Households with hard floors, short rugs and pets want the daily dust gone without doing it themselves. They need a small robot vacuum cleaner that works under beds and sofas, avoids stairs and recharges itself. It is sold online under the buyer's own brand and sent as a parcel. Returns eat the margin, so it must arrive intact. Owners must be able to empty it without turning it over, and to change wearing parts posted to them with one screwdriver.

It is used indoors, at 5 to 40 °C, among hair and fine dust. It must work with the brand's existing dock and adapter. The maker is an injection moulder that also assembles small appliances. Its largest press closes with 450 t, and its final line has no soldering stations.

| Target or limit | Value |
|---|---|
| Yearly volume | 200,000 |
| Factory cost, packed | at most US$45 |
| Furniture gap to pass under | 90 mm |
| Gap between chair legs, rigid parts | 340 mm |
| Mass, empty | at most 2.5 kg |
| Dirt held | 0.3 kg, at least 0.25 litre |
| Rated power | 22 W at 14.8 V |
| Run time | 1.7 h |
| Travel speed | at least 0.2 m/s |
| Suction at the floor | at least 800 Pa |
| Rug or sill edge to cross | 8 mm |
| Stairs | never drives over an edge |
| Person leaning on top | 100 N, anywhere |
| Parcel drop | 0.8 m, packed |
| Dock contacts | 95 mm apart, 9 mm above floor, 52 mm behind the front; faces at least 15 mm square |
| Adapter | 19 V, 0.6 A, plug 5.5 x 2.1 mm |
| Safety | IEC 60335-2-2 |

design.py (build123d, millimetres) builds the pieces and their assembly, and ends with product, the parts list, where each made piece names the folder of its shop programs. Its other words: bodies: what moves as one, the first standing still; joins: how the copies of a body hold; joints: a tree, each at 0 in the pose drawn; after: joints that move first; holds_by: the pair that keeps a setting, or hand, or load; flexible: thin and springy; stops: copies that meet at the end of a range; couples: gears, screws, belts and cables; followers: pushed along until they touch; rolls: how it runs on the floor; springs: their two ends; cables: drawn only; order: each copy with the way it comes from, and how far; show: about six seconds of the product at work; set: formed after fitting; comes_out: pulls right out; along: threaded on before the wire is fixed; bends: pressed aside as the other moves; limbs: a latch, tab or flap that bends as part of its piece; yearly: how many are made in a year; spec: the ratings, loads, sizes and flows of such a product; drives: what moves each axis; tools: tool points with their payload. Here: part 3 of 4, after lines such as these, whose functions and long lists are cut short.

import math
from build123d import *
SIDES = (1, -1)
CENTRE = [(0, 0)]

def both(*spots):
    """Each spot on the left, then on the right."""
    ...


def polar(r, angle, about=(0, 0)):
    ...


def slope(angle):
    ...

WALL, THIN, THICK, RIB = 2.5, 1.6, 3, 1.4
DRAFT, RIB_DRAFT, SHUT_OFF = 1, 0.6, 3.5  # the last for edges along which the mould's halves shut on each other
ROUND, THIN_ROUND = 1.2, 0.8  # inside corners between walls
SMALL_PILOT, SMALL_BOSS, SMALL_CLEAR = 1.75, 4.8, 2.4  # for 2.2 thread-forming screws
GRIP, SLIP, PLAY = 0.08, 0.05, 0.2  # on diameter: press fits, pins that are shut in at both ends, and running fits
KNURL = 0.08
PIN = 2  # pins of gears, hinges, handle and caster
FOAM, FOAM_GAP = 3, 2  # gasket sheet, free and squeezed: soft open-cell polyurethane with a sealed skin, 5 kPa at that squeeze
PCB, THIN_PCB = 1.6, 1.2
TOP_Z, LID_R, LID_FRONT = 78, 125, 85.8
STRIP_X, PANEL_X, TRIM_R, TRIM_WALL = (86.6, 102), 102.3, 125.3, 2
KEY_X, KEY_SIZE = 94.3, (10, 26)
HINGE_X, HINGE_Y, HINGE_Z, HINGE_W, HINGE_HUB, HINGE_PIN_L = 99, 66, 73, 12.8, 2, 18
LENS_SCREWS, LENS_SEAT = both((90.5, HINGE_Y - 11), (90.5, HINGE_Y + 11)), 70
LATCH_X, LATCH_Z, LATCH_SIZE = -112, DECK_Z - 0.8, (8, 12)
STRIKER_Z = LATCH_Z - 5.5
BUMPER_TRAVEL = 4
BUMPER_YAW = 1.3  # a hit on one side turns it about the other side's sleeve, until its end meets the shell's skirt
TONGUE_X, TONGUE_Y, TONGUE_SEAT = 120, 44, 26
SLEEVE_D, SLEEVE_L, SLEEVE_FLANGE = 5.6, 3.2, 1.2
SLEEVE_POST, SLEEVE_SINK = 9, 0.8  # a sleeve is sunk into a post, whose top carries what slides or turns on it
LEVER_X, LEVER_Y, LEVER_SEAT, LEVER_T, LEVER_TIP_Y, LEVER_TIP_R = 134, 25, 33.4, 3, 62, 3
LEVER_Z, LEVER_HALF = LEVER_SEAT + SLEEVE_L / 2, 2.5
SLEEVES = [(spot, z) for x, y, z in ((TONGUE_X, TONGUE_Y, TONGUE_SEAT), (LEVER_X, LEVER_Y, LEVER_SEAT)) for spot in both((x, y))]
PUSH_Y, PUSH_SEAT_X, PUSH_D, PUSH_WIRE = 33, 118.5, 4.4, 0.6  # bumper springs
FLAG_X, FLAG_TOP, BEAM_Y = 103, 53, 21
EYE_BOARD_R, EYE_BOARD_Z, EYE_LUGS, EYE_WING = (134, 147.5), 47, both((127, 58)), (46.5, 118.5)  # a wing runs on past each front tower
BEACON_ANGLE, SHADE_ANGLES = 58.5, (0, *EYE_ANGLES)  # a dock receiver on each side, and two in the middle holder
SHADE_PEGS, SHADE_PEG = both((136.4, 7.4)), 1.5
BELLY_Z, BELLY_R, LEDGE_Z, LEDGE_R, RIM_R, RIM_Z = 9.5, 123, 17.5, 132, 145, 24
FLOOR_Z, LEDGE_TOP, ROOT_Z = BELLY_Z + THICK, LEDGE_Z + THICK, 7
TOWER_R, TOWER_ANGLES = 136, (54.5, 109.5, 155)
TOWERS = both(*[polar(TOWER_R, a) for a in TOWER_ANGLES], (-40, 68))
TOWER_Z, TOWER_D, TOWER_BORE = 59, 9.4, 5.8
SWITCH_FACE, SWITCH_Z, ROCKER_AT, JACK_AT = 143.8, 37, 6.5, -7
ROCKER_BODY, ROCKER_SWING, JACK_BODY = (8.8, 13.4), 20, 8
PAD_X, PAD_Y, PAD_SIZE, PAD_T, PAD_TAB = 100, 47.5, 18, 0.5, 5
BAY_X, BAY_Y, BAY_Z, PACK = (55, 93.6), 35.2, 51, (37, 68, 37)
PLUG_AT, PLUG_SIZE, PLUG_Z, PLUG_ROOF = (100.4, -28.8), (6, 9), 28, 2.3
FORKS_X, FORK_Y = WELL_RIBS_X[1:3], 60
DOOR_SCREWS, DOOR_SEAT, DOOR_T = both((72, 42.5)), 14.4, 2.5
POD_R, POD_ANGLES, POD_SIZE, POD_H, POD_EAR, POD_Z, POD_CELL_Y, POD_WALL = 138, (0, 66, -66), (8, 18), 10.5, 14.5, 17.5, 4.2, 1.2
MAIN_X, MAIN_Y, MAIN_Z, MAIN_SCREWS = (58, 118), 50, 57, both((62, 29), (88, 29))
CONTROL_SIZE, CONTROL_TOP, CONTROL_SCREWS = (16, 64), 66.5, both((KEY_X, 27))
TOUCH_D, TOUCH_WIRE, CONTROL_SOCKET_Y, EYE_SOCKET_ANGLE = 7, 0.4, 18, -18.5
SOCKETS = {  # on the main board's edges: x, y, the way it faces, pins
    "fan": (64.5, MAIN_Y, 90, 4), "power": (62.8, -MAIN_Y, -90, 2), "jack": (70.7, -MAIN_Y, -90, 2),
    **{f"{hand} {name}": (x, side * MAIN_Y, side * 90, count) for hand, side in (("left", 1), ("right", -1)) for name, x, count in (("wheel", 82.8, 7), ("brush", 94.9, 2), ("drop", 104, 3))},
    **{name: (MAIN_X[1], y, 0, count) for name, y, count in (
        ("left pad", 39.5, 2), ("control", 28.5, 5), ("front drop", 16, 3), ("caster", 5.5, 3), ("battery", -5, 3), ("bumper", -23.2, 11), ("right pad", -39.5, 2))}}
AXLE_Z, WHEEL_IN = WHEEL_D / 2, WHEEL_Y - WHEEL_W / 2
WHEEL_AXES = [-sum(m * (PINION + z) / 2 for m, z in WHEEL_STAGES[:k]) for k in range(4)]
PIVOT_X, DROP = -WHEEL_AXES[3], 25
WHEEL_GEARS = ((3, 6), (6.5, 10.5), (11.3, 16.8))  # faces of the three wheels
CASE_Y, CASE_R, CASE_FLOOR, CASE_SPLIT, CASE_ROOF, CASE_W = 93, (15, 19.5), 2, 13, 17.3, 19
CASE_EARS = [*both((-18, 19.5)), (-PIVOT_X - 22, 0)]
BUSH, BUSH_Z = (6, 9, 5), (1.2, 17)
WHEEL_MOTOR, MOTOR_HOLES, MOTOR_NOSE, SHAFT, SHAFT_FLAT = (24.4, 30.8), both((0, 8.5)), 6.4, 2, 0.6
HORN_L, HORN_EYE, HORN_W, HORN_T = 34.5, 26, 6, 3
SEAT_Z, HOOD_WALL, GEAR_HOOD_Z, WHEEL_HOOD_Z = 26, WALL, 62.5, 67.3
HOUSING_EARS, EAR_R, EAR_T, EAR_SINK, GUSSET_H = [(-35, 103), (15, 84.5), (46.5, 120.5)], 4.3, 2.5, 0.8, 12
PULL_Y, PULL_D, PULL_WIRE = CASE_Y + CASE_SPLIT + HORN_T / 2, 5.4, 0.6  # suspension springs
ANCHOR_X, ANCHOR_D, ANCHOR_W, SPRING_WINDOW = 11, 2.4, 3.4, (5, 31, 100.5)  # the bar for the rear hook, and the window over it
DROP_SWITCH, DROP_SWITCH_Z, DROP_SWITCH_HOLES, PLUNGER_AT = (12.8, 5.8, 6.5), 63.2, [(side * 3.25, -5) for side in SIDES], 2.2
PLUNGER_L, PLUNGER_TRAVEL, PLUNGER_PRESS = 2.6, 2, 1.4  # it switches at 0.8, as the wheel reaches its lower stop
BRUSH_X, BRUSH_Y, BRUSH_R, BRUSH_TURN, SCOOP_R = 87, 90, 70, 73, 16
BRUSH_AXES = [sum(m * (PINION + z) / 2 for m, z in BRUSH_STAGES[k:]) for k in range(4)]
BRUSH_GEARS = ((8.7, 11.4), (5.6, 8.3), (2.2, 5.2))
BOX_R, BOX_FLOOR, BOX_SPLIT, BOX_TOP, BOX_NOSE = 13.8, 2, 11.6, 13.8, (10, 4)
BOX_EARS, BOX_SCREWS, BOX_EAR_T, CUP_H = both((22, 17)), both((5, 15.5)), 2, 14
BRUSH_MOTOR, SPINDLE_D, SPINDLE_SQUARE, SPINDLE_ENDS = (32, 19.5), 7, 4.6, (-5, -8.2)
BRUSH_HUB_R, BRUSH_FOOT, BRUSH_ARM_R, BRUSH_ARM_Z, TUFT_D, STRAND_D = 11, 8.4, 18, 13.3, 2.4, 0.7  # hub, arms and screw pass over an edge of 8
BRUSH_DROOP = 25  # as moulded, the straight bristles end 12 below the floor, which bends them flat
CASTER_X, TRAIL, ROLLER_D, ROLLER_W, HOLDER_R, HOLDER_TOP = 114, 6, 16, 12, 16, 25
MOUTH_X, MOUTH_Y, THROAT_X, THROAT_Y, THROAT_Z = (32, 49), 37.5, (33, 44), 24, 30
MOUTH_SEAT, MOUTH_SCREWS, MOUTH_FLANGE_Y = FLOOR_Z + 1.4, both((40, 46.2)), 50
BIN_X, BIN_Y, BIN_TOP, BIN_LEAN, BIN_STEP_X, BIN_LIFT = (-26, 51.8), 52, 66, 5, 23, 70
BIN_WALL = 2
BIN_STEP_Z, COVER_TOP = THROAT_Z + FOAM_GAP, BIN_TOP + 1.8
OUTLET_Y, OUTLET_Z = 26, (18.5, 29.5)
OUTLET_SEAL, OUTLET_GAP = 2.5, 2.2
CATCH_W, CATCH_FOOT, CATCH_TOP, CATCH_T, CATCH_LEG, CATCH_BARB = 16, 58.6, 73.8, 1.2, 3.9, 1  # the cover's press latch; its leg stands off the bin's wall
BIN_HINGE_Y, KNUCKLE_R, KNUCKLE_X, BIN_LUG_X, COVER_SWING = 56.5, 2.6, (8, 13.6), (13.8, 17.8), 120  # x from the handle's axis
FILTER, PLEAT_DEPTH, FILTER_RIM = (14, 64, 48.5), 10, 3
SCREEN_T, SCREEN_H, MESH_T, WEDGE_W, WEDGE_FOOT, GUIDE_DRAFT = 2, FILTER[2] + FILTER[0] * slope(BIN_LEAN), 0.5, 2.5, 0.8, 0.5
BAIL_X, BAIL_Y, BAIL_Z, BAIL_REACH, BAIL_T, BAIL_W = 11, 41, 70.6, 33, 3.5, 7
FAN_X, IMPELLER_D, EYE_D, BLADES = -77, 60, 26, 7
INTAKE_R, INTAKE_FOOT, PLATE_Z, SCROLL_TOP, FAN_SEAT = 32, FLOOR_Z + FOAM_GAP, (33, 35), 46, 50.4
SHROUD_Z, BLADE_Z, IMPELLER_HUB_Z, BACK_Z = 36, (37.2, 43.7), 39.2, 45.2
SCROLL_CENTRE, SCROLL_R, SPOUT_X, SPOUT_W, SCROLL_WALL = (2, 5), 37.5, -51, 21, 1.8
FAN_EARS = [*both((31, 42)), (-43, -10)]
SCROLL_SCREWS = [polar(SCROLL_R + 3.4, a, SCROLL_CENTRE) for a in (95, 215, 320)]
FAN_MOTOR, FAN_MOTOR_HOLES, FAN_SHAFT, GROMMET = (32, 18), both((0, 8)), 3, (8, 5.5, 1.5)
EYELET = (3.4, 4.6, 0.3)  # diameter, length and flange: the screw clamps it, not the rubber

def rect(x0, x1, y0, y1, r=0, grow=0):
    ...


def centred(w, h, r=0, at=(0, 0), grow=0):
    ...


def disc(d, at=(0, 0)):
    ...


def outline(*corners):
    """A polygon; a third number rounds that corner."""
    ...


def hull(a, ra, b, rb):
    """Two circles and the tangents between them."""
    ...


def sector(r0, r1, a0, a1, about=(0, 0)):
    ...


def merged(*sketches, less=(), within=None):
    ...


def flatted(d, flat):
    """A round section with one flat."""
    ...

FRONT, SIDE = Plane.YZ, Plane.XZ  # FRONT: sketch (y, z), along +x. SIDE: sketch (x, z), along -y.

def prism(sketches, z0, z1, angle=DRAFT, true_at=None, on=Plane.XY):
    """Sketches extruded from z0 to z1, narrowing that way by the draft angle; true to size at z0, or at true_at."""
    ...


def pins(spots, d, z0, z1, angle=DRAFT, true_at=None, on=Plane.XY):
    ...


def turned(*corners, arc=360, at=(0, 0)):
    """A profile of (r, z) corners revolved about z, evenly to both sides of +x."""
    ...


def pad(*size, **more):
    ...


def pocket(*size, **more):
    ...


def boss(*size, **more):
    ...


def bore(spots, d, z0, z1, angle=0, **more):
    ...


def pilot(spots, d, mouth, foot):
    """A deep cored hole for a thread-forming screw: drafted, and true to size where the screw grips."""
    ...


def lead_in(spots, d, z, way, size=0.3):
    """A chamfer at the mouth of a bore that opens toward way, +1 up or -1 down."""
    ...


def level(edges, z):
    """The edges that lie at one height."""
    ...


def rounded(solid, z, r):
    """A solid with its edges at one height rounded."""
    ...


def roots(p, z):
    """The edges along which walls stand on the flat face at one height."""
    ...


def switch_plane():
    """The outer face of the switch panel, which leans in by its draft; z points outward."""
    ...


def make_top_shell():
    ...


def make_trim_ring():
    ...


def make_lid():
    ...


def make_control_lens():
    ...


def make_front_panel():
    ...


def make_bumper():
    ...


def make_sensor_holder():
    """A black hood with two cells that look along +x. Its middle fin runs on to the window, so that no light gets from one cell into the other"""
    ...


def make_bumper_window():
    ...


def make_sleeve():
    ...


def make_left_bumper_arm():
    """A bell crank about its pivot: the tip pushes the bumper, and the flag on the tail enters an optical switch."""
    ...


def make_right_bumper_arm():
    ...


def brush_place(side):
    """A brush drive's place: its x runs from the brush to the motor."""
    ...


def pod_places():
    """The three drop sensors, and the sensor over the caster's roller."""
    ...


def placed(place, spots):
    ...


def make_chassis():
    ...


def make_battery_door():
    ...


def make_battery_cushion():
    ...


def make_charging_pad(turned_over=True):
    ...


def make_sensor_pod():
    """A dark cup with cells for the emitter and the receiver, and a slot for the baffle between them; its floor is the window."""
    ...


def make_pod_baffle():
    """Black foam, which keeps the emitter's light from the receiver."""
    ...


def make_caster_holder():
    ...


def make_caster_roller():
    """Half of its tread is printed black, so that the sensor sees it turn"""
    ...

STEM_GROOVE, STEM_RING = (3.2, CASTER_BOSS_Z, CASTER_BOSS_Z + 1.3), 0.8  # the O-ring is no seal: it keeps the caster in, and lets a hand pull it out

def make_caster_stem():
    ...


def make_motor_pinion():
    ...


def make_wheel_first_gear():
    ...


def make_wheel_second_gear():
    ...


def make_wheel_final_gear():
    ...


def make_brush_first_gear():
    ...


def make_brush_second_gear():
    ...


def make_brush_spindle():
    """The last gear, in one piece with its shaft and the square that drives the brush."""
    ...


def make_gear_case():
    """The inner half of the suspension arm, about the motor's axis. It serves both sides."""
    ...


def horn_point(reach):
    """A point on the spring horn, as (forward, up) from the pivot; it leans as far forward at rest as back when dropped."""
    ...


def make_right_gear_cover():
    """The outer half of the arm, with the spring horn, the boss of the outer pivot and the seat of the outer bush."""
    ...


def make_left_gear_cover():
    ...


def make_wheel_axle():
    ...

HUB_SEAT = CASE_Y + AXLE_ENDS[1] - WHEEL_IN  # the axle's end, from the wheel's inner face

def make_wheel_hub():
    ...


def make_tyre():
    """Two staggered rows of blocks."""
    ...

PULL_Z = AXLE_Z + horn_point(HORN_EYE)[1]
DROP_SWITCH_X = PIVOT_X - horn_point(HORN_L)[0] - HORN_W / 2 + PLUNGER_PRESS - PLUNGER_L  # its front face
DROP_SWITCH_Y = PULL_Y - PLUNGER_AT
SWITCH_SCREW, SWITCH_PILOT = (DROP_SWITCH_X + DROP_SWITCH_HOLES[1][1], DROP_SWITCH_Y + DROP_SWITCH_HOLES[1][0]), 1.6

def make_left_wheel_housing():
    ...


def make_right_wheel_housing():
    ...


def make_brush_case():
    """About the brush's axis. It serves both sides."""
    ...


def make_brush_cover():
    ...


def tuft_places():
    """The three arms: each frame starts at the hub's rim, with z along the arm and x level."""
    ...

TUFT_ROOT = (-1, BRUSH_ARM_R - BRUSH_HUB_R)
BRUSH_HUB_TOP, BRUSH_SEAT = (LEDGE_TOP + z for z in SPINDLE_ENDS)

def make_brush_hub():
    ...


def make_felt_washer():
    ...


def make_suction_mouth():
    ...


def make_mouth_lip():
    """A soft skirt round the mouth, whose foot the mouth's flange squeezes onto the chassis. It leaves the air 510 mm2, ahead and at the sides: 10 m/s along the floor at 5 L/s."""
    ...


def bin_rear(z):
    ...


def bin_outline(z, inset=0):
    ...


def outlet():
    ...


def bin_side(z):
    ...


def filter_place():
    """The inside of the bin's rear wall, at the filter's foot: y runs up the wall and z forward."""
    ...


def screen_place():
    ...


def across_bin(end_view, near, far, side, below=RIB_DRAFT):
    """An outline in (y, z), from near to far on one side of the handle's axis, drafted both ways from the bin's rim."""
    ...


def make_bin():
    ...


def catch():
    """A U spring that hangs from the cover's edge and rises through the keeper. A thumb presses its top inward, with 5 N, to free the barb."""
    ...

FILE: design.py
def make_bin_cover():
    """Hinged on the bin's left side, with one press latch on the right."""
    wall, swing = bin_side(BIN_TOP), math.radians(COVER_SWING)
    heel = (BIN_HINGE_Y - wall) / (-math.cos(swing) - math.sin(swing) * slope(DRAFT))  # it meets the bin's wall when the cover is open
    back = BIN_TOP + KNUCKLE_R + 0.2
    leaf = outline((wall - 7, BIN_TOP), (BIN_HINGE_Y + heel, BIN_TOP), (BIN_HINGE_Y + heel, COVER_TOP), (BIN_HINGE_Y + 1, back), (wall - 4, back), (wall - 7, COVER_TOP))
    with BuildPart() as p:
        pad(bin_outline(BIN_TOP), BIN_TOP, COVER_TOP, 0)
        pad(merged(bin_outline(BIN_TOP - 2, BIN_WALL + 0.15), less=[bin_outline(BIN_TOP - 2, BIN_WALL + 1.3)]), BIN_TOP, BIN_TOP - 1.8, 0)  # lip
        # Pads that keep the filter and the screen down
        for depth in (FOAM_GAP + FILTER[0] / 2, FOAM_GAP + FILTER[0] + 2 * SCREEN_T):
            top = (filter_place() * Pos(0, FILTER[2], depth)).position
            pad([centred(RIB, 8, at=spot) for spot in both((top.X, FILTER[1] / 3))], BIN_TOP, top.Z + 0.25, 0)
        add([catch(), across_bin(leaf, -KNUCKLE_X[1], KNUCKLE_X[1], 1)])
        pad([rect(x - RIB / 2, x + RIB / 2, 4 - wall, -0.7 - wall) for x in (BAIL_X - 5, BAIL_X + 5)], COVER_TOP, CATCH_TOP, RIB_DRAFT)  # stops: the latch can't be overbent
        for side in SIDES:
            add(across_bin(disc(2 * KNUCKLE_R, (BIN_HINGE_Y, BIN_TOP)), *KNUCKLE_X, side))
            bore([(BIN_HINGE_Y, BIN_TOP)], PIN + PLAY, BAIL_X + side * (KNUCKLE_X[0] - 1), BAIL_X + side * KNUCKLE_X[1], on=FRONT)
            # Lug for the handle
            eye = prism(hull((BAIL_X, BAIL_Z), 2.6, (BAIL_X, BIN_TOP - 2), 3.4), -side * (BAIL_Y - 2), -side * (BAIL_Y + 5), 0, on=SIDE)[0]
            add(eye & prism(rect(0, 25, side * (BAIL_Y + 0.2), side * (BAIL_Y + 3.2)), BIN_TOP + 0.5, BAIL_Z + 4, RIB_DRAFT)[0])
        bore([(BAIL_X, BAIL_Z)], PIN, -BAIL_Y - 4, BAIL_Y + 4, on=SIDE)
        bore([(BAIL_X, BAIL_Z)], PIN + 0.6, BAIL_Y + 4, BAIL_Y + 20, on=SIDE)  # the handle's right pin goes in through the latch
        boss([(BAIL_X + way * BAIL_REACH, 0) for way in SIDES], 2.4, COVER_TOP, BAIL_Z - BAIL_T / 2)  # rests for the handle
    return p.part


def make_bin_handle():
    """A flat bail, about its pins."""
    with BuildPart() as p:
        outer = outline((0, -BAIL_Y), (0, BAIL_Y), (-BAIL_REACH - 4, BAIL_Y, 14), (-BAIL_REACH - 4, -BAIL_Y, 14))
        inner = outline((0, BAIL_W - BAIL_Y), (0, BAIL_Y - BAIL_W), (4 - BAIL_REACH, BAIL_Y - BAIL_W, 9), (4 - BAIL_REACH, BAIL_W - BAIL_Y, 9))
        pad(merged(outer, less=[inner]), -BAIL_T / 2, BAIL_T / 2, 0)
        for side in SIDES:
            boss(CENTRE, 5.2, side * (BAIL_Y - BAIL_W), side * BAIL_Y, 0, on=SIDE)
        bore(CENTRE, PIN + PLAY, -BAIL_Y, BAIL_Y, on=SIDE)
    return p.part


def mesh_outline(grow=0):
    return rect(WEDGE_W + 0.5 - FILTER[1] / 2, FILTER[1] / 2 - WEDGE_W - 0.5, 1.2, SCREEN_H - 2.2, 1, grow)


def make_filter_screen():
    """The frame of the mesh, lying flat. Its two wedges press the pleated filter onto its gasket, and lock both in when the bin is tipped."""
    half, rise = FILTER[1] / 2, SCREEN_H * slope(BIN_LEAN + GUIDE_DRAFT)
    wedge = prism(outline((0, 0), (SCREEN_H, 0), (SCREEN_H, SCREEN_T + WEDGE_FOOT + rise), (0, SCREEN_T + WEDGE_FOOT)), -half, half, 0, on=FRONT)[0]
    rim = merged(rect(-half, half, 0, SCREEN_H, 1), less=[rect(WEDGE_W - half, half - WEDGE_W, -1, SCREEN_H - THIN)])  # its top bar is the grip
    with BuildPart() as p:
        pad(rect(-half, half, 0, SCREEN_H, 1), 0, SCREEN_T, 0)
        add(prism(rim, SCREEN_T, 2 * SCREEN_T + rise, RIB_DRAFT)[0] & wedge)
        pocket(mesh_outline(0.1), SCREEN_T - MESH_T, SCREEN_T, 0)
        pocket([centred(16.6, 20, 1, (18.4 * k, SCREEN_H / 2 - 0.5 + 10.9 * row)) for k in (-1, 0, 1) for row in SIDES], 0, SCREEN_T, 0)
    return p.part


def make_filter_mesh():
    with BuildPart() as p:
        pad(mesh_outline(), 0, MESH_T, 0)
    return p.part


def make_filter_gasket():
    """A closed ring on the filter's frame, which seals on the bin's rear wall all round the outlet."""
    with BuildPart() as p:
        pad(merged(centred(*FILTER[1:], 1, grow=-0.3), less=[centred(*FILTER[1:], 4, grow=-0.3 - FILTER_RIM)]), 0, FOAM, 0)
    return p.part


def make_inlet_flap():
    with BuildPart() as p:
        pad(rect(THROAT_X[0] - 2.5, THROAT_X[1] + 5.5, -THROAT_Y - 3, THROAT_Y + 3, 2), 0, 0.5, 0)
    return p.part


def make_inlet_gasket():
    with BuildPart() as p:
        pad(merged(rect(*THROAT_X, -THROAT_Y, THROAT_Y, 2, 4), less=[rect(*THROAT_X, -THROAT_Y, THROAT_Y, 2)]), 0, FOAM, 0)
    return p.part


def make_outlet_gasket():
    """Narrow and soft: it presses on the bin with 2 N."""
    hole = (2 * OUTLET_Y, OUTLET_Z[1] - OUTLET_Z[0], 3)
    with BuildPart() as p:
        pad(merged(centred(*hole, grow=OUTLET_SEAL), less=[centred(*hole)]), 0, FOAM, 0)
    return p.part


# ---------------------------------------------------------------- fan, about its axis


def intake_plane():
    """The intake's front face, parallel to the bin's rear wall; z points forward."""
    z = sum(OUTLET_Z) / 2
    return Plane((bin_rear(z) - OUTLET_GAP - FAN_X, 0, z), x_dir=(0, 1, 0), z_dir=(1, 0, slope(BIN_LEAN)))


def intake_outline(grow=0):
    return merged(disc(2 * (INTAKE_R + grow)), rect(0, BIN_X[0] - FOAM_GAP - FAN_X + grow, -INTAKE_R - grow, INTAKE_R + grow))


def scroll_outline(grow=0, past=0):
    """The volute: a circle set off from the impeller, and the spout that leaves it to the rear."""
    (x, y), r = SCROLL_CENTRE, SCROLL_R + grow
    return merged(disc(2 * r, SCROLL_CENTRE), rect(SPOUT_X - past, x, y + SCROLL_R - SPOUT_W - grow, y + r))


def scroll_lugs():
    return [disc(SMALL_BOSS + 0.4, spot) for spot in SCROLL_SCREWS]


def make_fan_scroll():
    """Volute above, intake chamber below, and the eye in the plate between them."""
    ahead = lambda wall: prism(centred(100, 100), -wall, 20, 0, on=intake_plane())[0]
    with BuildSketch() as volute:
        add(scroll_outline(0, 4))
        fillet(volute.vertices().sort_by_distance((-SCROLL_R, SCROLL_R - SPOUT_W, 0))[0], THIN_ROUND)  # its tongue
    with BuildPart() as p:
        ears = [hull((0.7 * x, 0.7 * y), 5, (x, y), 5) for x, y in FAN_EARS]
        boss(CENTRE, 4 * SCROLL_R, *PLATE_Z, 0)
        pad(intake_outline(), PLATE_Z[0], INTAKE_FOOT)
        pad(scroll_outline(SCROLL_WALL), PLATE_Z[0], SCROLL_TOP, RIB_DRAFT)
        fillet(roots(p, PLATE_Z[0]) + roots(p, PLATE_Z[1]), THIN_ROUND)
        plan = merged(scroll_outline(SCROLL_WALL), intake_outline(), *ears)
        add(prism(plan, PLATE_Z[0], SCROLL_TOP, RIB_DRAFT)[0] + prism(plan, PLATE_Z[0], INTAKE_FOOT)[0], mode=Mode.INTERSECT)
        add(ahead(0), mode=Mode.SUBTRACT)
        chamber = prism(intake_outline(-2.2), INTAKE_FOOT, PLATE_Z[0], RIB_DRAFT)[0] - ahead(2)
        add(chamber.fillet(ROUND, chamber.edges() - level(chamber.edges(), INTAKE_FOOT) - chamber.edges().filter_by(lambda edge: abs(edge.center().X) < 1)), mode=Mode.SUBTRACT)
        pocket(outlet(), 40, 55, 0, on=FRONT)
        pad(scroll_lugs(), PLATE_Z[0], SCROLL_TOP, true_at=PLATE_Z[1])
        add(rounded(prism(volute.sketch, SCROLL_TOP, PLATE_Z[1], RIB_DRAFT)[0], PLATE_Z[1], ROUND), mode=Mode.SUBTRACT)
        bore(CENTRE, EYE_D, *PLATE_Z)
        lead_in(CENTRE, EYE_D, PLATE_Z[0], -1, 0.8)
        bore(FAN_EARS, GROMMET[1], *PLATE_Z)
        pilot(SCROLL_SCREWS, SMALL_PILOT, SCROLL_TOP, PLATE_Z[1])
    return p.part


def make_fan_cover():
    with BuildPart() as p:
        pad(merged(scroll_outline(SCROLL_WALL), *scroll_lugs()), SCROLL_TOP, SCROLL_TOP + 2, 0)
        pad(sector(SCROLL_R - 1.3, SCROLL_R - 0.15, 190, 440, SCROLL_CENTRE), SCROLL_TOP, SCROLL_TOP - 1, 0)  # spigot
        boss(CENTRE, FAN_MOTOR[0] + 2, SCROLL_TOP + 2, FAN_SEAT, 10)
        bore(CENTRE, FAN_MOTOR[0] - 3, SCROLL_TOP, FAN_SEAT - 2, 10)
        bore(CENTRE, 8.1, SCROLL_TOP, FAN_SEAT)
        bore(FAN_MOTOR_HOLES, 2.7, SCROLL_TOP, FAN_SEAT)
        bore(SCROLL_SCREWS, SMALL_CLEAR, SCROLL_TOP, FAN_SEAT)
    return p.part


BLADE_LINE = ((EYE_D / 2 + 1, 0), (22, -30), (IMPELLER_D / 2 - 1, -52))  # radius and angle: curved backward
STUDS, STUD = [polar(BLADE_LINE[1][0], BLADE_LINE[1][1] + 360 * k / BLADES) for k in range(BLADES)], 1.2


def make_impeller():
    with BuildSketch() as blade:
        SlotArc(Edge.make_three_point_arc(*[polar(*point) for point in BLADE_LINE]), 1.6)
    with BuildPart() as p:
        boss(CENTRE, IMPELLER_D + 2, BLADE_Z[1], BACK_Z, 0)
        pad([Rot(0, 0, 360 * k / BLADES) * blade.sketch for k in range(BLADES)], BLADE_Z[1], BLADE_Z[0])
        boss(CENTRE, 7.5, BLADE_Z[1], IMPELLER_HUB_Z, 8)
        fillet(roots(p, BLADE_Z[1]), THIN_ROUND)
        add(pins(CENTRE, IMPELLER_D, BLADE_Z[0], BACK_Z, 0), mode=Mode.INTERSECT)
        boss(STUDS, STUD, BLADE_Z[0], SHROUD_Z, 0)
        bore(CENTRE, FAN_SHAFT, BLADE_Z[0], BACK_Z)
        lead_in(CENTRE, FAN_SHAFT, BACK_Z, 1)
    return p.part


def make_impeller_shroud():
    with BuildPart() as p:
        pad(merged(disc(IMPELLER_D), less=[disc(EYE_D)]), SHROUD_Z, BLADE_Z[0], 0)
        pad(merged(disc(EYE_D + 2.4), less=[disc(EYE_D)]), SHROUD_Z, PLATE_Z[1] + 0.5, 0)  # sealing ring at the eye
        bore(STUDS, STUD + 0.1, SHROUD_Z, BLADE_Z[0])
    return p.part


def make_intake_gasket():
    with BuildPart() as p:
        pad(merged(intake_outline(0.9), less=[intake_outline(-3.6)]), 0, FOAM, 0)
    return p.part


# ---------------------------------------------------------------- boards and springs


def main_outline():
    return rect(*MAIN_X, -MAIN_Y, MAIN_Y, 2)


def make_main_board():
    with BuildPart() as p:
        pad(main_outline(), 0, PCB, 0)
        bore(MAIN_SCREWS, SMALL_CLEAR, 0, PCB)
    return p.part


def control_outline():
    return centred(*CONTROL_SIZE, 2, (KEY_X, 0))


def make_control_board():
    with BuildPart() as p:
        pad(control_outline(), 0, PCB, 0)
        bore(CONTROL_SCREWS, SMALL_CLEAR, 0, PCB)
    return p.part


def eye_outline():
    """An arc that runs on in two wings, round the outside of the front towers. Its notches clear them when the bumper is pushed straight back, and when it is turned."""
    (inner, outer), (end, edge) = EYE_BOARD_R, EYE_WING
    x, y = polar(TOWER_R, TOWER_ANGLES[0])
    ring = merged(disc(2 * outer), less=[merged(disc(2 * inner), within=rect(0, outer, -edge, edge))], within=rect(end, outer + 1, -outer, outer))
    front, room = x + BUMPER_TRAVEL, TOWER_D / 2 + 1
    back, out = placed(Pos(TONGUE_X, -TONGUE_Y) * Rot(0, 0, -BUMPER_YAW), [(x - TONGUE_X, y + TONGUE_Y)])[0]
    notches = [outline(*[(u, side * v) for u, v in ((0, y - room), (front, y - room), (front, y + room), (x - 12, edge), (0, edge))]) for side in SIDES]
    return merged(ring, less=[*notches, *[hull((front, side * y), room, (back, side * out), room) for side in SIDES]])


def shade_pegs():
    return [spot for a in SHADE_ANGLES for spot in placed(Rot(0, 0, a), SHADE_PEGS)]


def make_bumper_board():
    with BuildPart() as p:
        pad(eye_outline(), 0, PCB, 0)
        bore(EYE_LUGS, SMALL_CLEAR, 0, PCB)
        bore(shade_pegs(), SHADE_PEG, 0, PCB)
    return p.part


def drop_outline():
    half, foot, head = POD_SIZE[0] / 2, -POD_SIZE[1] / 2, POD_EAR + 3.5
    return outline((-half, foot, 1), (half, foot, 1), (half, head, 3.5), (-half, head, 3.5))


def make_drop_board():
    with BuildPart() as p:
        pad(drop_outline(), 0, THIN_PCB, 0)
        bore([(0, POD_EAR)], SMALL_CLEAR, 0, THIN_PCB)
    return p.part


def coil(outer, wire, length):
    with BuildPart() as p:
        pad(merged(disc(outer), less=[disc(outer - 2 * wire)]), 0, length, 0)
    return p.part


# The suspension spring pulls with 5.9 N, 2.5 N when dropped. It is weak enough that the arm stays on its stop up to 6 N of traction, where the tyre slips.
PULL_START_X, PULL_END_X = ANCHOR_X - (ANCHOR_D + PULL_WIRE) / 2, PIVOT_X + horn_point(HORN_EYE)[0]  # its hooks go round the anchor and through the horn's eye
PULL_L, PUSH_L, TOUCH_L = PULL_END_X - PULL_START_X, LEVER_X - LEVER_HALF - PUSH_SEAT_X, TOP_Z - TRIM_WALL - CONTROL_TOP


def make_suspension_spring():
    return coil(PULL_D, PULL_WIRE, PULL_L)


def make_bumper_spring():
    return coil(PUSH_D, PUSH_WIRE, PUSH_L)


def make_touch_spring():
    return coil(TOUCH_D, TOUCH_WIRE, TOUCH_L)


# ---------------------------------------------------------------- bought parts


def screw(d, length, head, high, point):
    """A cross-recessed pan head on z = 0, the shank toward -z."""
    tip, run = (0.25, 0.8 * d) if point else (0.38 * d, 0.12 * d)
    with BuildPart() as p:
        add(turned((0, -length), (tip, -length), (d / 2, run - length), (d / 2, 0), (head / 2, 0), (head / 2, high, 0.55 * high), (0, high)))
        pocket(merged(centred(0.55 * head, 0.13 * head), centred(0.13 * head, 0.55 * head)), high, 0.4 * high, 0)
    return p.part


def tapping_screw(d, length):
    return screw(d, length, *{2: (3.8, 1.66), 2.2: (4.2, 1.83), 2.6: (4.9, 2.16)}[d], True)


def machine_screw(d, length):
    return screw(d, length, *{2.5: (5, 2.1), 3: (5.6, 2.4)}[d], False)


def dowel(d, length):
    with BuildPart() as p:
        boss(CENTRE, d, 0, length, 0)
        chamfer(p.edges().filter_by(GeomType.CIRCLE), d / 10)
    return p.part


def knurled_pin(length, knurl):
    """The knurl is at its upper end."""
    plain = dowel(PIN, length)
    with BuildPart() as p:
        add(plain)
        boss(CENTRE, PIN + KNURL, length - knurl, length - 0.3, 0)
    return p.part


def make_stem_ring():
    with BuildPart() as p:
        Torus((STEM_GROOVE[0] + STEM_RING) / 2, STEM_RING / 2)
    return p.part


def make_axle_bush():
    with BuildPart() as p:
        pad(merged(disc(BUSH[1]), less=[disc(BUSH[0])]), 0, BUSH[2], 0)
        chamfer(p.edges().filter_by(GeomType.CIRCLE), 0.3)
    return p.part


def can(d, length, nose, shaft, holes, thread):
    """A motor's case: its face on z = 0, its body toward -z."""
    with BuildPart() as p:
        boss(CENTRE, d, 0, -length, 0)
        fillet(p.edges().filter_by(GeomType.CIRCLE), 0.8)
        boss(CENTRE, nose, 0, 1.5, 0)
        bore(holes, thread, 0, -3.5)
        bore(CENTRE, shaft + 0.05, 2, -length)
    return p.part


def shaft(d, flat, tail, plain, end):
    with BuildPart() as p:
        boss(CENTRE, d, tail, plain, 0)
        pad(flatted(d, flat), plain, end, 0)
    return p.part


ENCODER_Z = -WHEEL_MOTOR[1] - 1.5


def make_wheel_motor():
    """The can, with the encoder's board and the module's socket on its tail."""
    case = can(*WHEEL_MOTOR, MOTOR_NOSE, SHAFT, MOTOR_HOLES, 3)
    with BuildPart() as p:
        add(case)
        pad([centred(0.6, 2.5, at=(side * 9, 0)) for side in SIDES], -WHEEL_MOTOR[1], ENCODER_Z, 0)
        pad(merged(disc(WHEEL_MOTOR[0] - 1), rect(0, 16, -9, 9, 1), less=[disc(5)]), ENCODER_Z, ENCODER_Z - THIN_PCB, 0)
        pad(rect(10.5, 16, -8, 8), ENCODER_Z - THIN_PCB, ENCODER_Z - THIN_PCB - 3.2, 0)
    return p.part


def make_wheel_motor_shaft():
    """The rotor's shaft, with the encoder's magnet disc."""
    rod = shaft(SHAFT, SHAFT_FLAT, ENCODER_Z - 4, 2.2, 7)
    with BuildPart() as p:
        add(rod)
        boss(CENTRE, 13, ENCODER_Z - 1.8, ENCODER_Z - 4.2, 0)
    return p.part


def make_brush_motor():
    case = can(*BRUSH_MOTOR, MOTOR_NOSE, SHAFT, MOTOR_HOLES, 2.5)
    with BuildPart() as p:
        add(case)
        boss(CENTRE, 7, -BRUSH_MOTOR[1] + 1, -BRUSH_MOTOR[1] - 1, 0)
        pad([centred(2, 2.4, at=(side * 3, -9)) for side in SIDES], -BRUSH_MOTOR[1], -BRUSH_MOTOR[1] - 1.6, 0)  # terminals
    return p.part


def make_brush_motor_shaft():
    return shaft(SHAFT, SHAFT_FLAT, 1.2 - BRUSH_MOTOR[1], 1.8, 6.2)


def make_fan_motor():
    case = can(*FAN_MOTOR, 8, FAN_SHAFT, FAN_MOTOR_HOLES, 2.5)
    with BuildPart() as p:
        add(case)
        boss(CENTRE, 9, -FAN_MOTOR[1] + 1, -FAN_MOTOR[1] - 0.6, 0)
        pad(rect(-5, 5, -FAN_MOTOR[0] / 2 - 4, -FAN_MOTOR[0] / 2 + 1.5), -2, -7, 0)  # socket of its driver
    return p.part


def make_fan_motor_shaft():
    with BuildPart() as p:
        boss(CENTRE, FAN_SHAFT, 1.2 - FAN_MOTOR[1], FAN_SEAT - IMPELLER_HUB_Z, 0)
        boss(CENTRE, FAN_SHAFT + KNURL, FAN_SEAT - BACK_Z + 0.3, FAN_SEAT - IMPELLER_HUB_Z - 0.8, 0)
    return p.part

def make_fan_grommet():
    flange, waist, thick = GROMMET
    gap, hole = PLATE_Z[1] - PLATE_Z[0], EYELET[0] / 2
    with BuildPart() as p:
        add(turned((hole, -thick), (flange / 2, -thick), (flange / 2, 0), (waist / 2, 0), (waist / 2, gap), (flange / 2, gap), (flange / 2, gap + thick), (hole, gap + thick)))
    return p.part


def make_grommet_eyelet():
    d, length, flange = EYELET
    with BuildPart() as p:
        boss(CENTRE, d, 0, length, 0)
        boss(CENTRE, 2 * d, length, length + flange, 0)
        bore(CENTRE, d - 2 * flange, 0, length + flange)
    return p.part


def make_bristle_tuft():
    droop = math.radians(BRUSH_DROOP)
    level, up = Vector(0, math.sin(droop), math.cos(droop)), Vector(0, math.cos(droop), -math.sin(droop))
    with BuildPart() as p:
        boss(CENTRE, TUFT_D, TUFT_ROOT[0], TUFT_ROOT[1] + 2, 0)
        for k in range(-2, 3):
            root = Vector(0.39 * k, 0.7 * (k % 2) - 0.2, TUFT_ROOT[1] + 1)
            fall = BRUSH_ARM_Z + root.dot(up) - STRAND_D / 2
            run = fall / math.tan(droop / 2)
            touch = root + level * run - up * fall
            tip = touch + level * (BRUSH_R - BRUSH_HUB_R - root.dot(level) - run - 0.5)
            path = Wire([Edge.make_tangent_arc(root, (0, 0, 1), touch), Edge.make_line(touch, tip)])
            add(Solid.sweep(Pos(root) * disc(STRAND_D).face(), path).rotate(Axis(root, up), 2.6 * k))
    return p.part


def make_battery_pack():
    """Four 18650 cells, two by two, in a sleeve."""
    with BuildPart() as p:
        pad(centred(PACK[0], PACK[2], 9, (0, PACK[2] / 2)), -PACK[1] / 2, PACK[1] / 2, 0, on=SIDE)
    return p.part


def make_pleated_filter():
    """Lying flat: a pleated sheet glued all round into a frame, which stands out behind it to make the clean room."""
    deep, wide, high = FILTER
    folds = [((wide - 2) * (k / 30 - 0.5), deep - 1 - (PLEAT_DEPTH - 2) * (k % 2)) for k in range(31)]
    with BuildPart() as p:
        pad(merged(centred(wide, high, 1), less=[centred(wide, high, grow=-FILTER_RIM)]), 0, deep, 0)
        pad(outline(*[(x, z - 0.8) for x, z in folds], *[(x, z + 0.8) for x, z in folds[::-1]]), 1 - high / 2, high / 2 - 1, 0, on=SIDE)
    return p.part


def barbs(half, wide, z):
    """Two ramps that catch behind a panel at z, on a body that goes in toward -z."""
    return prism([outline((side * (half - 0.2), z), (side * (half + 0.5), z), (side * (half - 0.2), z - 3)) for side in SIDES], -wide / 2, wide / 2, 0, on=FRONT)


def make_power_switch():
    """KCD11 rocker switch, bezel on z = 0."""
    with BuildPart() as p:
        pad(centred(*ROCKER_BODY), 0, -10, 0)
        pad(centred(10.5, 15, 0.8), 0, 1.4, 0)
        add(barbs(ROCKER_BODY[1] / 2, 4, -2.3))
        pad([centred(3.6, 0.6, at=(0, side * 2.5)) for side in SIDES], -10, -15, 0)
        pocket(centred(7.4, 12), 1.4, -4, 0)
        pad(outline((-1, -4), (1, -4), (0, -1)), -3.7, 3.7, 0, on=FRONT)
    return p.part


def make_switch_rocker():
    with BuildPart() as p:
        cradle = outline((-6, -1.8), (-1.5, -1.8), (0, -1), (1.5, -1.6), (6, -4.3), (6, 1.4), (0, 1.8), (-6, 4))
        pad(merged(cradle, less=[rect(-8, 8, -8, -4)], within=disc(11.6, (0, -1))), -3.55, 3.55, 0, on=FRONT)
    return p.part


def make_charging_jack():
    """Snap-in socket for a 5.5 x 2.1 barrel plug, flange on z = 0."""
    with BuildPart() as p:
        boss(CENTRE, JACK_BODY, 0, -12, 0)
        boss(CENTRE, 10, 0, 1.2, 0)
        add(barbs(JACK_BODY / 2, 2, -2.3))
        pad([centred(2.4, 0.5, at=(0, side * 2.2)) for side in SIDES], -12, -16, 0)
        pocket(merged(disc(5.7), less=[disc(2)]), 1.2, -9, 0)
    return p.part


def make_battery_connector():
    """Socket and plug as mated, flange on z = 0"""
    with BuildPart() as p:
        pad(centred(*PLUG_SIZE), 2.2, -7, 0)
        pad(centred(*PLUG_SIZE, grow=0.7), 0, 0.8, 0)
        add(barbs(PLUG_SIZE[1] / 2, 3, -PLUG_ROOF - 0.05))
        pad(centred(*PLUG_SIZE, grow=-0.6), -7, -13, 0)
    return p.part


def make_lid_latch():
    """The case of the push-push latch, flange on z = 0."""
    with BuildPart() as p:
        pad(centred(*LATCH_SIZE), 0, -16, 0)
        pad(centred(*LATCH_SIZE, grow=1), 0, 0.8, 0)
        add(barbs(LATCH_SIZE[1] / 2, 4, -WALL - 0.05))
        pocket(centred(5, 9), 0.8, -10, 0)
    return p.part


def make_latch_jaws():
    """The latch's slider, with two springy jaws that close behind the lid's arrowhead."""
    tip = STRIKER_Z - LATCH_Z
    half = [(2.55, -10), (2.55, 0), (2.2, 0), (1.3, tip + 3.2), (1.3, tip + 2.6), (1.75, tip + 2), (1.75, tip)]
    with BuildPart() as p:
        pad(outline(*half, *[(-y, z) for y, z in half[::-1]]), -2.45, 2.45, 0, on=FRONT)
    return p.part


def make_drop_switch():
    """The case of a subminiature microswitch: its plunger's face on z = 0, its body toward -z."""
    with BuildPart() as p:
        pad(centred(*DROP_SWITCH[:2]), 0, -DROP_SWITCH[2], 0)
        pad([centred(0.9, 0.9, at=(x, 0)) for x in (-5, 0, 5)], -DROP_SWITCH[2], -DROP_SWITCH[2] - 3.5, 0)
        bore(DROP_SWITCH_HOLES, 2.1, -DROP_SWITCH[1], DROP_SWITCH[1], on=SIDE)
        bore([(PLUNGER_AT, 0)], 2.5, 0, -0.8)
        bore([(PLUNGER_AT, 0)], 3.7, -0.8, -1.6 - PLUNGER_TRAVEL)
    return p.part


def make_switch_plunger():
    with BuildPart() as p:
        boss([(PLUNGER_AT, 0)], 2.4, PLUNGER_L, -0.8, 0)
        boss([(PLUNGER_AT, 0)], 3.6, -0.8, -1.6, 0)
    return p.part


def make_optical_switch():
    """Slotted photo interrupter, hanging from z = 0."""
    with BuildPart() as p:
        pad(centred(13, 6), 0, -10.5, 0)
        pocket(centred(5, 6), -3, -10.5, 0)
    return p.part


# ---------------------------------------------------------------- places

DOWN = Rot(180, 0, 0)
MAIN_TOP = MAIN_Z + PCB


def case_place(side):
    """A suspension arm's place: on the motor's face, z outward."""
    return Plane((PIVOT_X, side * CASE_Y, AXLE_Z), x_dir=(1, 0, 0), z_dir=(0, side, 0)).location


def wheel_place(side):
    return case_place(side) * Pos(-PIVOT_X, 0, WHEEL_IN - CASE_Y)


def brush_motor_place(side):
    return brush_place(side) * Pos(BRUSH_AXES[0], 0, BOX_TOP) * DOWN * Rot(0, 0, 90 - 90 * side)


def drop_switch_place(side):
    """Lying on the housing's roof, with its plunger toward the horn."""
    return Plane((DROP_SWITCH_X, side * DROP_SWITCH_Y, DROP_SWITCH_Z + DROP_SWITCH[1] / 2), x_dir=(0, side, 0), z_dir=(1, 0, 0)).location


def hub_place(side):
    return Location((BRUSH_X, side * BRUSH_Y, 0), (0, 0, 180 - side * BRUSH_TURN))


def along(origin, way):
    """A place whose z runs that way."""
    return Plane(origin, z_dir=way).location


if __name__ == "__main__":
    fan, caster, switch_face = Pos(FAN_X, 0, 0), Pos(CASTER_X, 0, 0), switch_plane().location
    fan_motor = fan * Pos(0, 0, FAN_SEAT) * DOWN
    sleeves = [*[Pos(*spot, z) for spot, z in SLEEVES], *[case_place(side) * Pos(0, 0, CASE_W + SLEEVE_SINK) for side in SIDES]]  # of tongues, bumper arms and suspension arms
    long_screw, short_screw = tapping_screw(2.6, 12), tapping_screw(2.6, 8)
    small_screw, small_long_screw = tapping_screw(2.2, 6.5), tapping_screw(2.2, 8)
    motor_screw, small_motor_screw, axle_screw = machine_screw(3, 5), machine_screw(2.5, 5), machine_screw(3, 6)
    brush_pin, first_pin, second_pin, hinge_pin, handle_pin = dowel(PIN, 12), dowel(PIN, 14), dowel(PIN, 18), dowel(PIN, HINGE_PIN_L), knurled_pin(10, 3)
    sleeve, bumper_spring, optical_switch, charging_pad = make_sleeve(), make_bumper_spring(), make_optical_switch(), make_charging_pad()
    pod, baffle, drop_board, pinion, grommet, eyelet = make_sensor_pod(), make_pod_baffle(), make_drop_board(), make_motor_pinion(), make_fan_grommet(), make_grommet_eyelet()
    gear_case, wheel_motor, wheel_motor_shaft = make_gear_case(), make_wheel_motor(), make_wheel_motor_shaft()
    wheel_first, wheel_second, wheel_final = make_wheel_first_gear(), make_wheel_second_gear(), make_wheel_final_gear()
    axle, bush, hub, tyre = make_wheel_axle(), make_axle_bush(), make_wheel_hub(), make_tyre()
    suspension_spring, drop_switch, plunger = make_suspension_spring(), make_drop_switch(), make_switch_plunger()
    brush_case, brush_cover, brush_motor, brush_motor_shaft = make_brush_case(), make_brush_cover(), make_brush_motor(), make_brush_motor_shaft()
    brush_first, brush_second, spindle = make_brush_first_gear(), make_brush_second_gear(), make_brush_spindle()
    brush_hub, tuft, felt, sensor_holder = make_brush_hub(), make_bristle_tuft(), make_felt_washer(), make_sensor_holder()
    assembly = Compound(children=[
        Location() * make_chassis(),  # Chassis-1
        Location() * make_top_shell(),  # Top shell-1
        Location() * make_trim_ring(),  # Trim ring-1
        Location() * make_control_lens(),  # Control lens-1
        *[Pos(*spot, LENS_SEAT - THIN) * DOWN * small_screw for spot in LENS_SCREWS],  # Lens screw
        Location() * make_front_panel(),  # Front panel-1
        Location() * make_lid(),  # Lid-1
        *[along((x, y - HINGE_PIN_L / 2, HINGE_Z), (0, 1, 0)) * hinge_pin for x, y in both((HINGE_X, HINGE_Y))],  # Hinge pin
        Pos(LATCH_X, 0, LATCH_Z) * make_lid_latch(),  # Lid latch-1
        Pos(LATCH_X, 0, LATCH_Z) * make_latch_jaws(),  # Latch jaws-1
        *[Pos(*spot, TOWER_Z - 2) * DOWN * long_screw for spot in TOWERS],  # Shell screw
        Pos(0, 0, CONTROL_TOP - PCB) * make_control_board(),  # Control board-1
        Pos(KEY_X, 0, CONTROL_TOP) * make_touch_spring(),  # Touch spring-1
        *[Pos(*spot, CONTROL_TOP - PCB) * DOWN * small_screw for spot in CONTROL_SCREWS],  # Control board screw
        Location() * make_bumper(),  # Bumper-1
        Location() * make_bumper_window(),  # Bumper window-1
        Pos(0, 0, EYE_BOARD_Z) * make_bumper_board(),  # Bumper board-1
        *[Location((0, 0, EYE_BOARD_Z + PCB), (0, 0, a)) * sensor_holder for a in SHADE_ANGLES],  # Sensor holder
        *[Pos(*spot, EYE_BOARD_Z + PCB) * small_screw for spot in EYE_LUGS],  # Bumper board screw
        *[place * sleeve for place in sleeves],  # Sleeve
        *[place * Pos(0, 0, SLEEVE_L + SLEEVE_FLANGE) * long_screw for place in sleeves],  # Sleeve screw
        Pos(LEVER_X, LEVER_Y, LEVER_Z) * make_left_bumper_arm(),  # Left bumper arm-1
        Pos(LEVER_X, -LEVER_Y, LEVER_Z) * make_right_bumper_arm(),  # Right bumper arm-1
        *[along((*spot, LEVER_Z), (1, 0, 0)) * bumper_spring for spot in both((PUSH_SEAT_X, PUSH_Y))],  # Bumper spring
        Pos(0, 0, MAIN_Z) * make_main_board(),  # Main board-1
        *[Pos(*spot, MAIN_Z) * optical_switch for spot in both((FLAG_X, BEAM_Y))],  # Optical switch
        *[Pos(*spot, MAIN_TOP) * small_screw for spot in MAIN_SCREWS],  # Main board screw
        Pos(sum(BAY_X) / 2, 0, BELLY_Z + DOOR_T) * make_battery_pack(),  # Battery pack-1
        Pos(sum(BAY_X) / 2, 0, BAY_Z - FOAM) * make_battery_cushion(),  # Battery cushion-1
        Pos(*PLUG_AT, PLUG_Z + PLUG_ROOF) * make_battery_connector(),  # Battery connector-1
        Location() * make_battery_door(),  # Battery door-1
        *[Pos(*spot, DOOR_SEAT - 2) * DOWN * short_screw for spot in DOOR_SCREWS],  # Door screw
        *[Pos(*spot, BELLY_Z - PAD_T) * charging_pad for spot in both((PAD_X, PAD_Y))],  # Charging pad
        switch_face * Pos(ROCKER_AT, 0, 0) * make_power_switch(),  # Power switch-1
        switch_face * Pos(ROCKER_AT, 0, 0) * make_switch_rocker(),  # Switch rocker-1
        switch_face * Pos(JACK_AT, 0, 0) * make_charging_jack(),  # Charging jack-1
        *[place * pod for place in pod_places()],  # Sensor pod
        *[place * Pos(0, FOAM / 2, (POD_H + POD_WALL) / 2) * Rot(90, 0, 90) * baffle for place in pod_places()],  # Pod baffle
        *[place * Pos(0, 0, POD_H) * drop_board for place in pod_places()],  # Drop board
        *[place * Pos(0, POD_EAR, POD_H + THIN_PCB) * small_long_screw for place in pod_places()],  # Pod screw
        caster * make_caster_holder(),  # Caster holder-1
        caster * make_caster_stem(),  # Caster stem-1
        caster * Pos(0, 0, sum(STEM_GROOVE[1:]) / 2) * make_stem_ring(),  # Stem ring-1
        along((CASTER_X - TRAIL, 0, ROLLER_D / 2), (0, 1, 0)) * make_caster_roller(),  # Caster roller-1
        along((CASTER_X - TRAIL, -11, ROLLER_D / 2), (0, 1, 0)) * knurled_pin(22, 4),  # Roller pin-1
        Location() * make_left_wheel_housing(),  # Left wheel housing-1
        Location() * make_right_wheel_housing(),  # Right wheel housing-1
        *[Pos(*spot, SEAT_Z + EAR_T) * short_screw for spot in both(*HOUSING_EARS)],  # Housing screw
        *[drop_switch_place(side) * drop_switch for side in SIDES],  # Drop switch
        *[drop_switch_place(side) * plunger for side in SIDES],  # Switch plunger
        *[Pos(*spot, DROP_SWITCH_Z + DROP_SWITCH[1]) * tapping_screw(2, 10) for spot in both(SWITCH_SCREW)],  # Drop switch screw
        *[Plane((PULL_START_X, side * PULL_Y, PULL_Z), x_dir=(0, side, 0), z_dir=(1, 0, 0)).location * suspension_spring for side in SIDES],  # Suspension spring
        *[case_place(side) * gear_case for side in SIDES],  # Gear case
        case_place(1) * make_left_gear_cover(),  # Left gear cover-1
        case_place(-1) * make_right_gear_cover(),  # Right gear cover-1
        *[case_place(side) * Pos(*spot, CASE_SPLIT + 2) * small_screw for side in SIDES for spot in CASE_EARS],  # Gear case screw
        *[case_place(side) * wheel_motor for side in SIDES],  # Wheel motor
        *[case_place(side) * wheel_motor_shaft for side in SIDES],  # Wheel motor shaft
        *[case_place(side) * Pos(*spot, CASE_FLOOR) * motor_screw for side in SIDES for spot in MOTOR_HOLES],  # Wheel motor screw
        *[case_place(side) * Pos(0, 0, WHEEL_GEARS[0][0] - 0.2) * pinion for side in SIDES],  # Motor pinion
        *[case_place(side) * Pos(WHEEL_AXES[1], 0, 0) * wheel_first for side in SIDES],  # Wheel first gear
        *[case_place(side) * Pos(WHEEL_AXES[2], 0, 0) * wheel_second for side in SIDES],  # Wheel second gear
        *[case_place(side) * Pos(WHEEL_AXES[3], 0, 0) * wheel_final for side in SIDES],  # Wheel final gear
        *[case_place(side) * Pos(WHEEL_AXES[1], 0, 1) * first_pin for side in SIDES],  # First gear pin
        *[case_place(side) * Pos(WHEEL_AXES[2], 0, 1) * second_pin for side in SIDES],  # Second gear pin
        *[case_place(side) * Pos(WHEEL_AXES[3], 0, 0) * axle for side in SIDES],  # Wheel axle
        *[case_place(side) * Pos(WHEEL_AXES[3], 0, z) * bush for side in SIDES for z in BUSH_Z],  # Axle bush
        *[wheel_place(side) * hub for side in SIDES],  # Wheel hub
        *[wheel_place(side) * tyre for side in SIDES],  # Tyre
        *[wheel_place(side) * Pos(0, 0, HUB_SEAT + 2) * axle_screw for side in SIDES],  # Axle screw
        *[brush_place(side) * brush_case for side in SIDES],  # Brush case
        *[brush_place(side) * brush_cover for side in SIDES],  # Brush cover
        *[brush_place(side) * Pos(*spot, BOX_TOP) * small_long_screw for side in SIDES for spot in BOX_SCREWS],  # Brush case screw
        *[brush_place(side) * Pos(*spot, BOX_TOP) * long_screw for side in SIDES for spot in BOX_EARS],  # Brush drive screw
        *[brush_motor_place(side) * brush_motor for side in SIDES],  # Brush motor
        *[brush_motor_place(side) * brush_motor_shaft for side in SIDES],  # Brush motor shaft
        *[brush_motor_place(side) * Pos(*spot, BOX_TOP - BOX_SPLIT) * small_motor_screw for side in SIDES for spot in MOTOR_HOLES],  # Brush motor screw
        *[brush_motor_place(side) * Pos(0, 0, BOX_TOP - BRUSH_GEARS[0][1]) * pinion for side in SIDES],  # Motor pinion
        *[brush_place(side) * Pos(BRUSH_AXES[1], 0, 0) * brush_first for side in SIDES],  # Brush first gear
        *[brush_place(side) * Pos(BRUSH_AXES[2], 0, 0) * brush_second for side in SIDES],  # Brush second gear
        *[brush_place(side) * Pos(x, 0, 0.6) * brush_pin for side in SIDES for x in BRUSH_AXES[1:3]],  # Brush gear pin
        *[brush_place(side) * spindle for side in SIDES],  # Brush spindle
        *[hub_place(side) * brush_hub for side in SIDES],  # Brush hub
        *[hub_place(side) * arm.location * tuft for side in SIDES for arm in tuft_places()],  # Bristle tuft
        *[hub_place(side) * Pos(0, 0, BRUSH_HUB_TOP) * felt for side in SIDES],  # Felt washer
        *[hub_place(side) * Pos(0, 0, BRUSH_SEAT - 2) * DOWN * small_long_screw for side in SIDES],  # Brush screw
        Location() * make_suction_mouth(),  # Suction mouth-1
        Location() * make_mouth_lip(),  # Mouth lip-1
        *[Pos(*spot, MOUTH_SEAT - THIN) * DOWN * small_long_screw for spot in MOUTH_SCREWS],  # Mouth screw
        Location() * make_bin(),  # Bin-1
        Location() * make_bin_cover(),  # Bin cover-1
        Pos(BAIL_X, 0, BAIL_Z) * make_bin_handle(),  # Bin handle-1
        *[along((BAIL_X, side * (BAIL_Y - BAIL_W + 0.2), BAIL_Z), (0, side, 0)) * handle_pin for side in SIDES],  # Handle pin
        *[along((BAIL_X + side * (BIN_LUG_X[1] - 10), BIN_HINGE_Y, BIN_TOP), (side, 0, 0)) * handle_pin for side in SIDES],  # Cover pin
        filter_place() * Pos(0, FILTER[2] / 2, FOAM_GAP) * make_pleated_filter(),  # Pleated filter-1
        screen_place() * make_filter_screen(),  # Filter screen-1
        screen_place() * Pos(0, 0, SCREEN_T - MESH_T) * make_filter_mesh(),  # Filter mesh-1
        filter_place() * Pos(0, FILTER[2] / 2, FOAM_GAP - FOAM) * make_filter_gasket(),  # Filter gasket-1
        Pos(0, 0, BIN_STEP_Z + BIN_WALL) * make_inlet_flap(),  # Inlet flap-1
        Pos(0, 0, BIN_STEP_Z - FOAM) * make_inlet_gasket(),  # Inlet gasket-1
        fan * intake_plane().location * make_outlet_gasket(),  # Outlet gasket-1
        fan * Pos(0, 0, FLOOR_Z) * make_intake_gasket(),  # Intake gasket-1
        fan * make_fan_scroll(),  # Fan scroll-1
        fan * make_fan_cover(),  # Fan cover-1
        *[fan * Pos(*spot, SCROLL_TOP + 2) * small_long_screw for spot in SCROLL_SCREWS],  # Scroll screw
        *[fan * Pos(*spot, PLATE_Z[0]) * grommet for spot in FAN_EARS],  # Fan grommet
        *[fan * Pos(*spot, PLATE_Z[0] - GROMMET[2]) * eyelet for spot in FAN_EARS],  # Grommet eyelet
        *[fan * Pos(*spot, PLATE_Z[0] - GROMMET[2] + sum(EYELET[1:])) * long_screw for spot in FAN_EARS],  # Fan screw
        fan_motor * make_fan_motor(),  # Fan motor-1
        fan_motor * make_fan_motor_shaft(),  # Fan motor shaft-1
        *[fan_motor * Pos(*spot, 2) * small_motor_screw for spot in FAN_MOTOR_HOLES],  # Fan motor screw
        fan * make_impeller(),  # Impeller-1
        fan * make_impeller_shroud(),  # Impeller shroud-1
    ])


# ---------------------------------------------------------------- the product

HANDS = (("left", 1, 1), ("right", -1, 2))  # name, side, number of its copies
UP, UNDER, AHEAD = [0, 0, 1], [0, 0, -1], [1, 0, 0]
OUTWARD = list(switch_plane().z_dir)
LATCH_PRESS, LATCH_LEG_Y = 10, -bin_side(BIN_TOP) - CATCH_LEG - CATCH_T / 2
BLACK, WHITE, SILVER, SMOKED, IVORY, CLEAR_GREY = "black plastic", "#ecebf0 plastic", "#b4b7e6 paint", "#17171c plastic", "#efeadb plastic", "#a9b2ba plastic"
WHEEL_MOTOR_NAME = "DC can motor RF-370 12 V 2 W 4500 rpm with Hall encoder"
BRUSH_MOTOR_NAME = "DC can motor RF-500TB 12 V 1 W 4650 rpm, with lead and Molex PicoBlade plug"
FAN_MOTOR_NAME = "brushless DC motor 32 x 18, 14.4 V 15 W 15000 rpm with driver and knurled shaft"
ROCKER_NAME, LATCH_NAME = "rocker switch KCD11 3 A, snap-in, with lead and JST XH plug", "push-push latch 8 x 12, snap-in"
MICROSWITCH_NAME = "subminiature microswitch 12.8 x 5.8 with long stroke, 30 V 0.1 A, with lead and plug"


def some(name, count, group=1):
    """The copies of the first, second, ... group of that count."""
    return [f"{name}-{count * (group - 1) + k + 1}" for k in range(count)]


def made(material, finish, **names):
    return {name.replace("_", " "): {"folder": name.lower(), "material": material, "finish": finish, **more} for name, more in names.items()}


def bought(part, *names):
    return {name: {"bought": part} for name in names}


def tapped(d, pitch, holes):
    return [{"male": False, "d": d, "pitch": pitch, "from": [*spot, 0], "to": [*spot, -3.5]} for spot in holes]


def put(copies, way, travel):
    return {"put": [copies] if isinstance(copies, str) else copies, "from": list(way), "travel": travel}


def group(name, first, *steps):
    return {"group": name, "steps": [{"put": [first] if isinstance(first, str) else first}, *steps]}


def hinge(name, on, at, axis, **more):
    return {"name": name, "type": "hinge", "on": on, "moves": name, "at": list(at), "axis": list(axis), **more}


def wheel_steps(hand, side, n):
    out, inward, cover, housing = [0, side, 0], [0, -side, 0], f"{hand.title()} gear cover-1", f"{hand.title()} wheel housing-1"
    return [
        group(f"{hand} axle", f"Wheel final gear-{n}", put(f"Wheel axle-{n}", out, 20)),
        group(f"{hand} cover", cover, put(f"Axle bush-{2 * n}", inward, 15)),
        group(f"{hand} tyred hub", f"Wheel hub-{n}", put(f"Tyre-{n}", out, 22)),
        group(f"{hand} module", f"Gear case-{n}", put([f"Axle bush-{2 * n - 1}", f"First gear pin-{n}", f"Second gear pin-{n}"], out, 20),
              put([f"Wheel motor-{n}", f"Wheel motor shaft-{n}"], inward, 16), put(some("Wheel motor screw", 2, n), out, 20), put(f"Motor pinion-{n}", out, 15),
              put(f"Wheel first gear-{n}", out, 20), put(f"Wheel second gear-{n}", out, 20), put(f"@{hand} axle", out, 22), put(f"@{hand} cover", out, 25),
              put(some("Gear case screw", 3, n), out, 15), put(f"@{hand} tyred hub", out, 16), put(f"Axle screw-{n}", out, 12),
              # The spring is hung slack in the horn's eye; once the housing is on, a hook draws it back through the roof's window onto its bar, with 2.5 N
              put(f"Suspension spring-{n}", UP, 12), put(housing, UP, 45), put(f"Sleeve-{n + 4}", out, 26), put(f"Sleeve screw-{n + 4}", out, 30),
              put([f"Drop switch-{n}", f"Switch plunger-{n}"], UP, 10), put(f"Drop switch screw-{n}", UP, 14))]


def brush_steps(hand, side, n):
    return [
        group(f"{hand} brush top", f"Brush cover-{n}", put([f"Brush motor-{n}", f"Brush motor shaft-{n}"], UP, 10),
              put(some("Brush motor screw", 2, n), UNDER, 12), put(f"Motor pinion-{n + 2}", UNDER, 10)),
        group(f"{hand} brush drive", f"Brush case-{n}", put(some("Brush gear pin", 2, n), UP, 15), put(f"Brush spindle-{n}", UP, 26), put(f"Brush second gear-{n}", UP, 14),
              put(f"Brush first gear-{n}", UP, 12), put(f"@{hand} brush top", UP, 10), put(some("Brush case screw", 2, n), UP, 30)),
        # The tufts lie in the mould, and the hub is moulded round them
        group(f"{hand} side brush", f"Brush hub-{n}", *[put(name, (hub_place(side) * arm.location).z_axis.direction, 20) for name, arm in zip(some("Bristle tuft", 3, n), tuft_places())])]


def lead(d, colour, socket, *points, pin=0):
    """A lead from a socket of the main board through points (x, y, z), the last of which is (body, point, direction); pin counts from the socket's middle."""
    x, y, facing, _ = SOCKETS[socket]
    path = [Vector(*polar(2 * pin, facing + 90, (x, y)), MAIN_TOP + 2.4), *[Vector(point) + (0, 0, 1.1 * d * pin) for point in points[:-1]], Vector(points[-1][1])]
    ways = [Vector(*polar(1, facing), 0), *[((c - b).normalized() + (b - a).normalized()).normalized() for a, b, c in zip(path, path[1:], path[2:])], Vector(points[-1][2])]
    bodies = ["frame"] * (len(path) - 1) + [points[-1][0]]
    return {"d": d, "finish": colour + " plastic", "through": [[body, list(point), list(way)] for body, point, way in zip(bodies, path, ways)]}


def sided(side, *points):
    return [(x, side * y, z) for x, y, z in points]


def terminal(place, *point):
    return tuple((place * Pos(*point)).position)


CORES = ((1.1, "red", 1.3), (1.6, "yellow", 0), (1.1, "black", -1.3))  # of a motor's lead: two for power, and the signal wires between them
PAIR = (("red", 0.5), ("black", -0.5))  # of any other lead: its supply and its return
POD_SOCKET_Z, BESIDE_WELL = POD_H + THIN_PCB + 4.3, ((63, 63, 60), (55, 70, 55), (43, 67, 51), (26, FORK_Y, 50), (-25, FORK_Y, 50))


def pod_lead(socket, pod, *points):
    return [lead(1, colour, socket, *points, ("frame", terminal(pod_places()[pod], 0, 2 * pin, POD_SOCKET_Z), UNDER), pin=pin) for colour, pin in PAIR]


product = {
    "name": "Robot vacuum cleaner",
    "yearly": 200000,
    "pieces": {
        **made("ABS", WHITE, Top_shell={}, Bumper={}),
        **made("ABS", SILVER, Lid={}, Front_panel={}),
        **made("PC", SMOKED, Control_lens={}, Bumper_window={}, Sensor_pod={}),
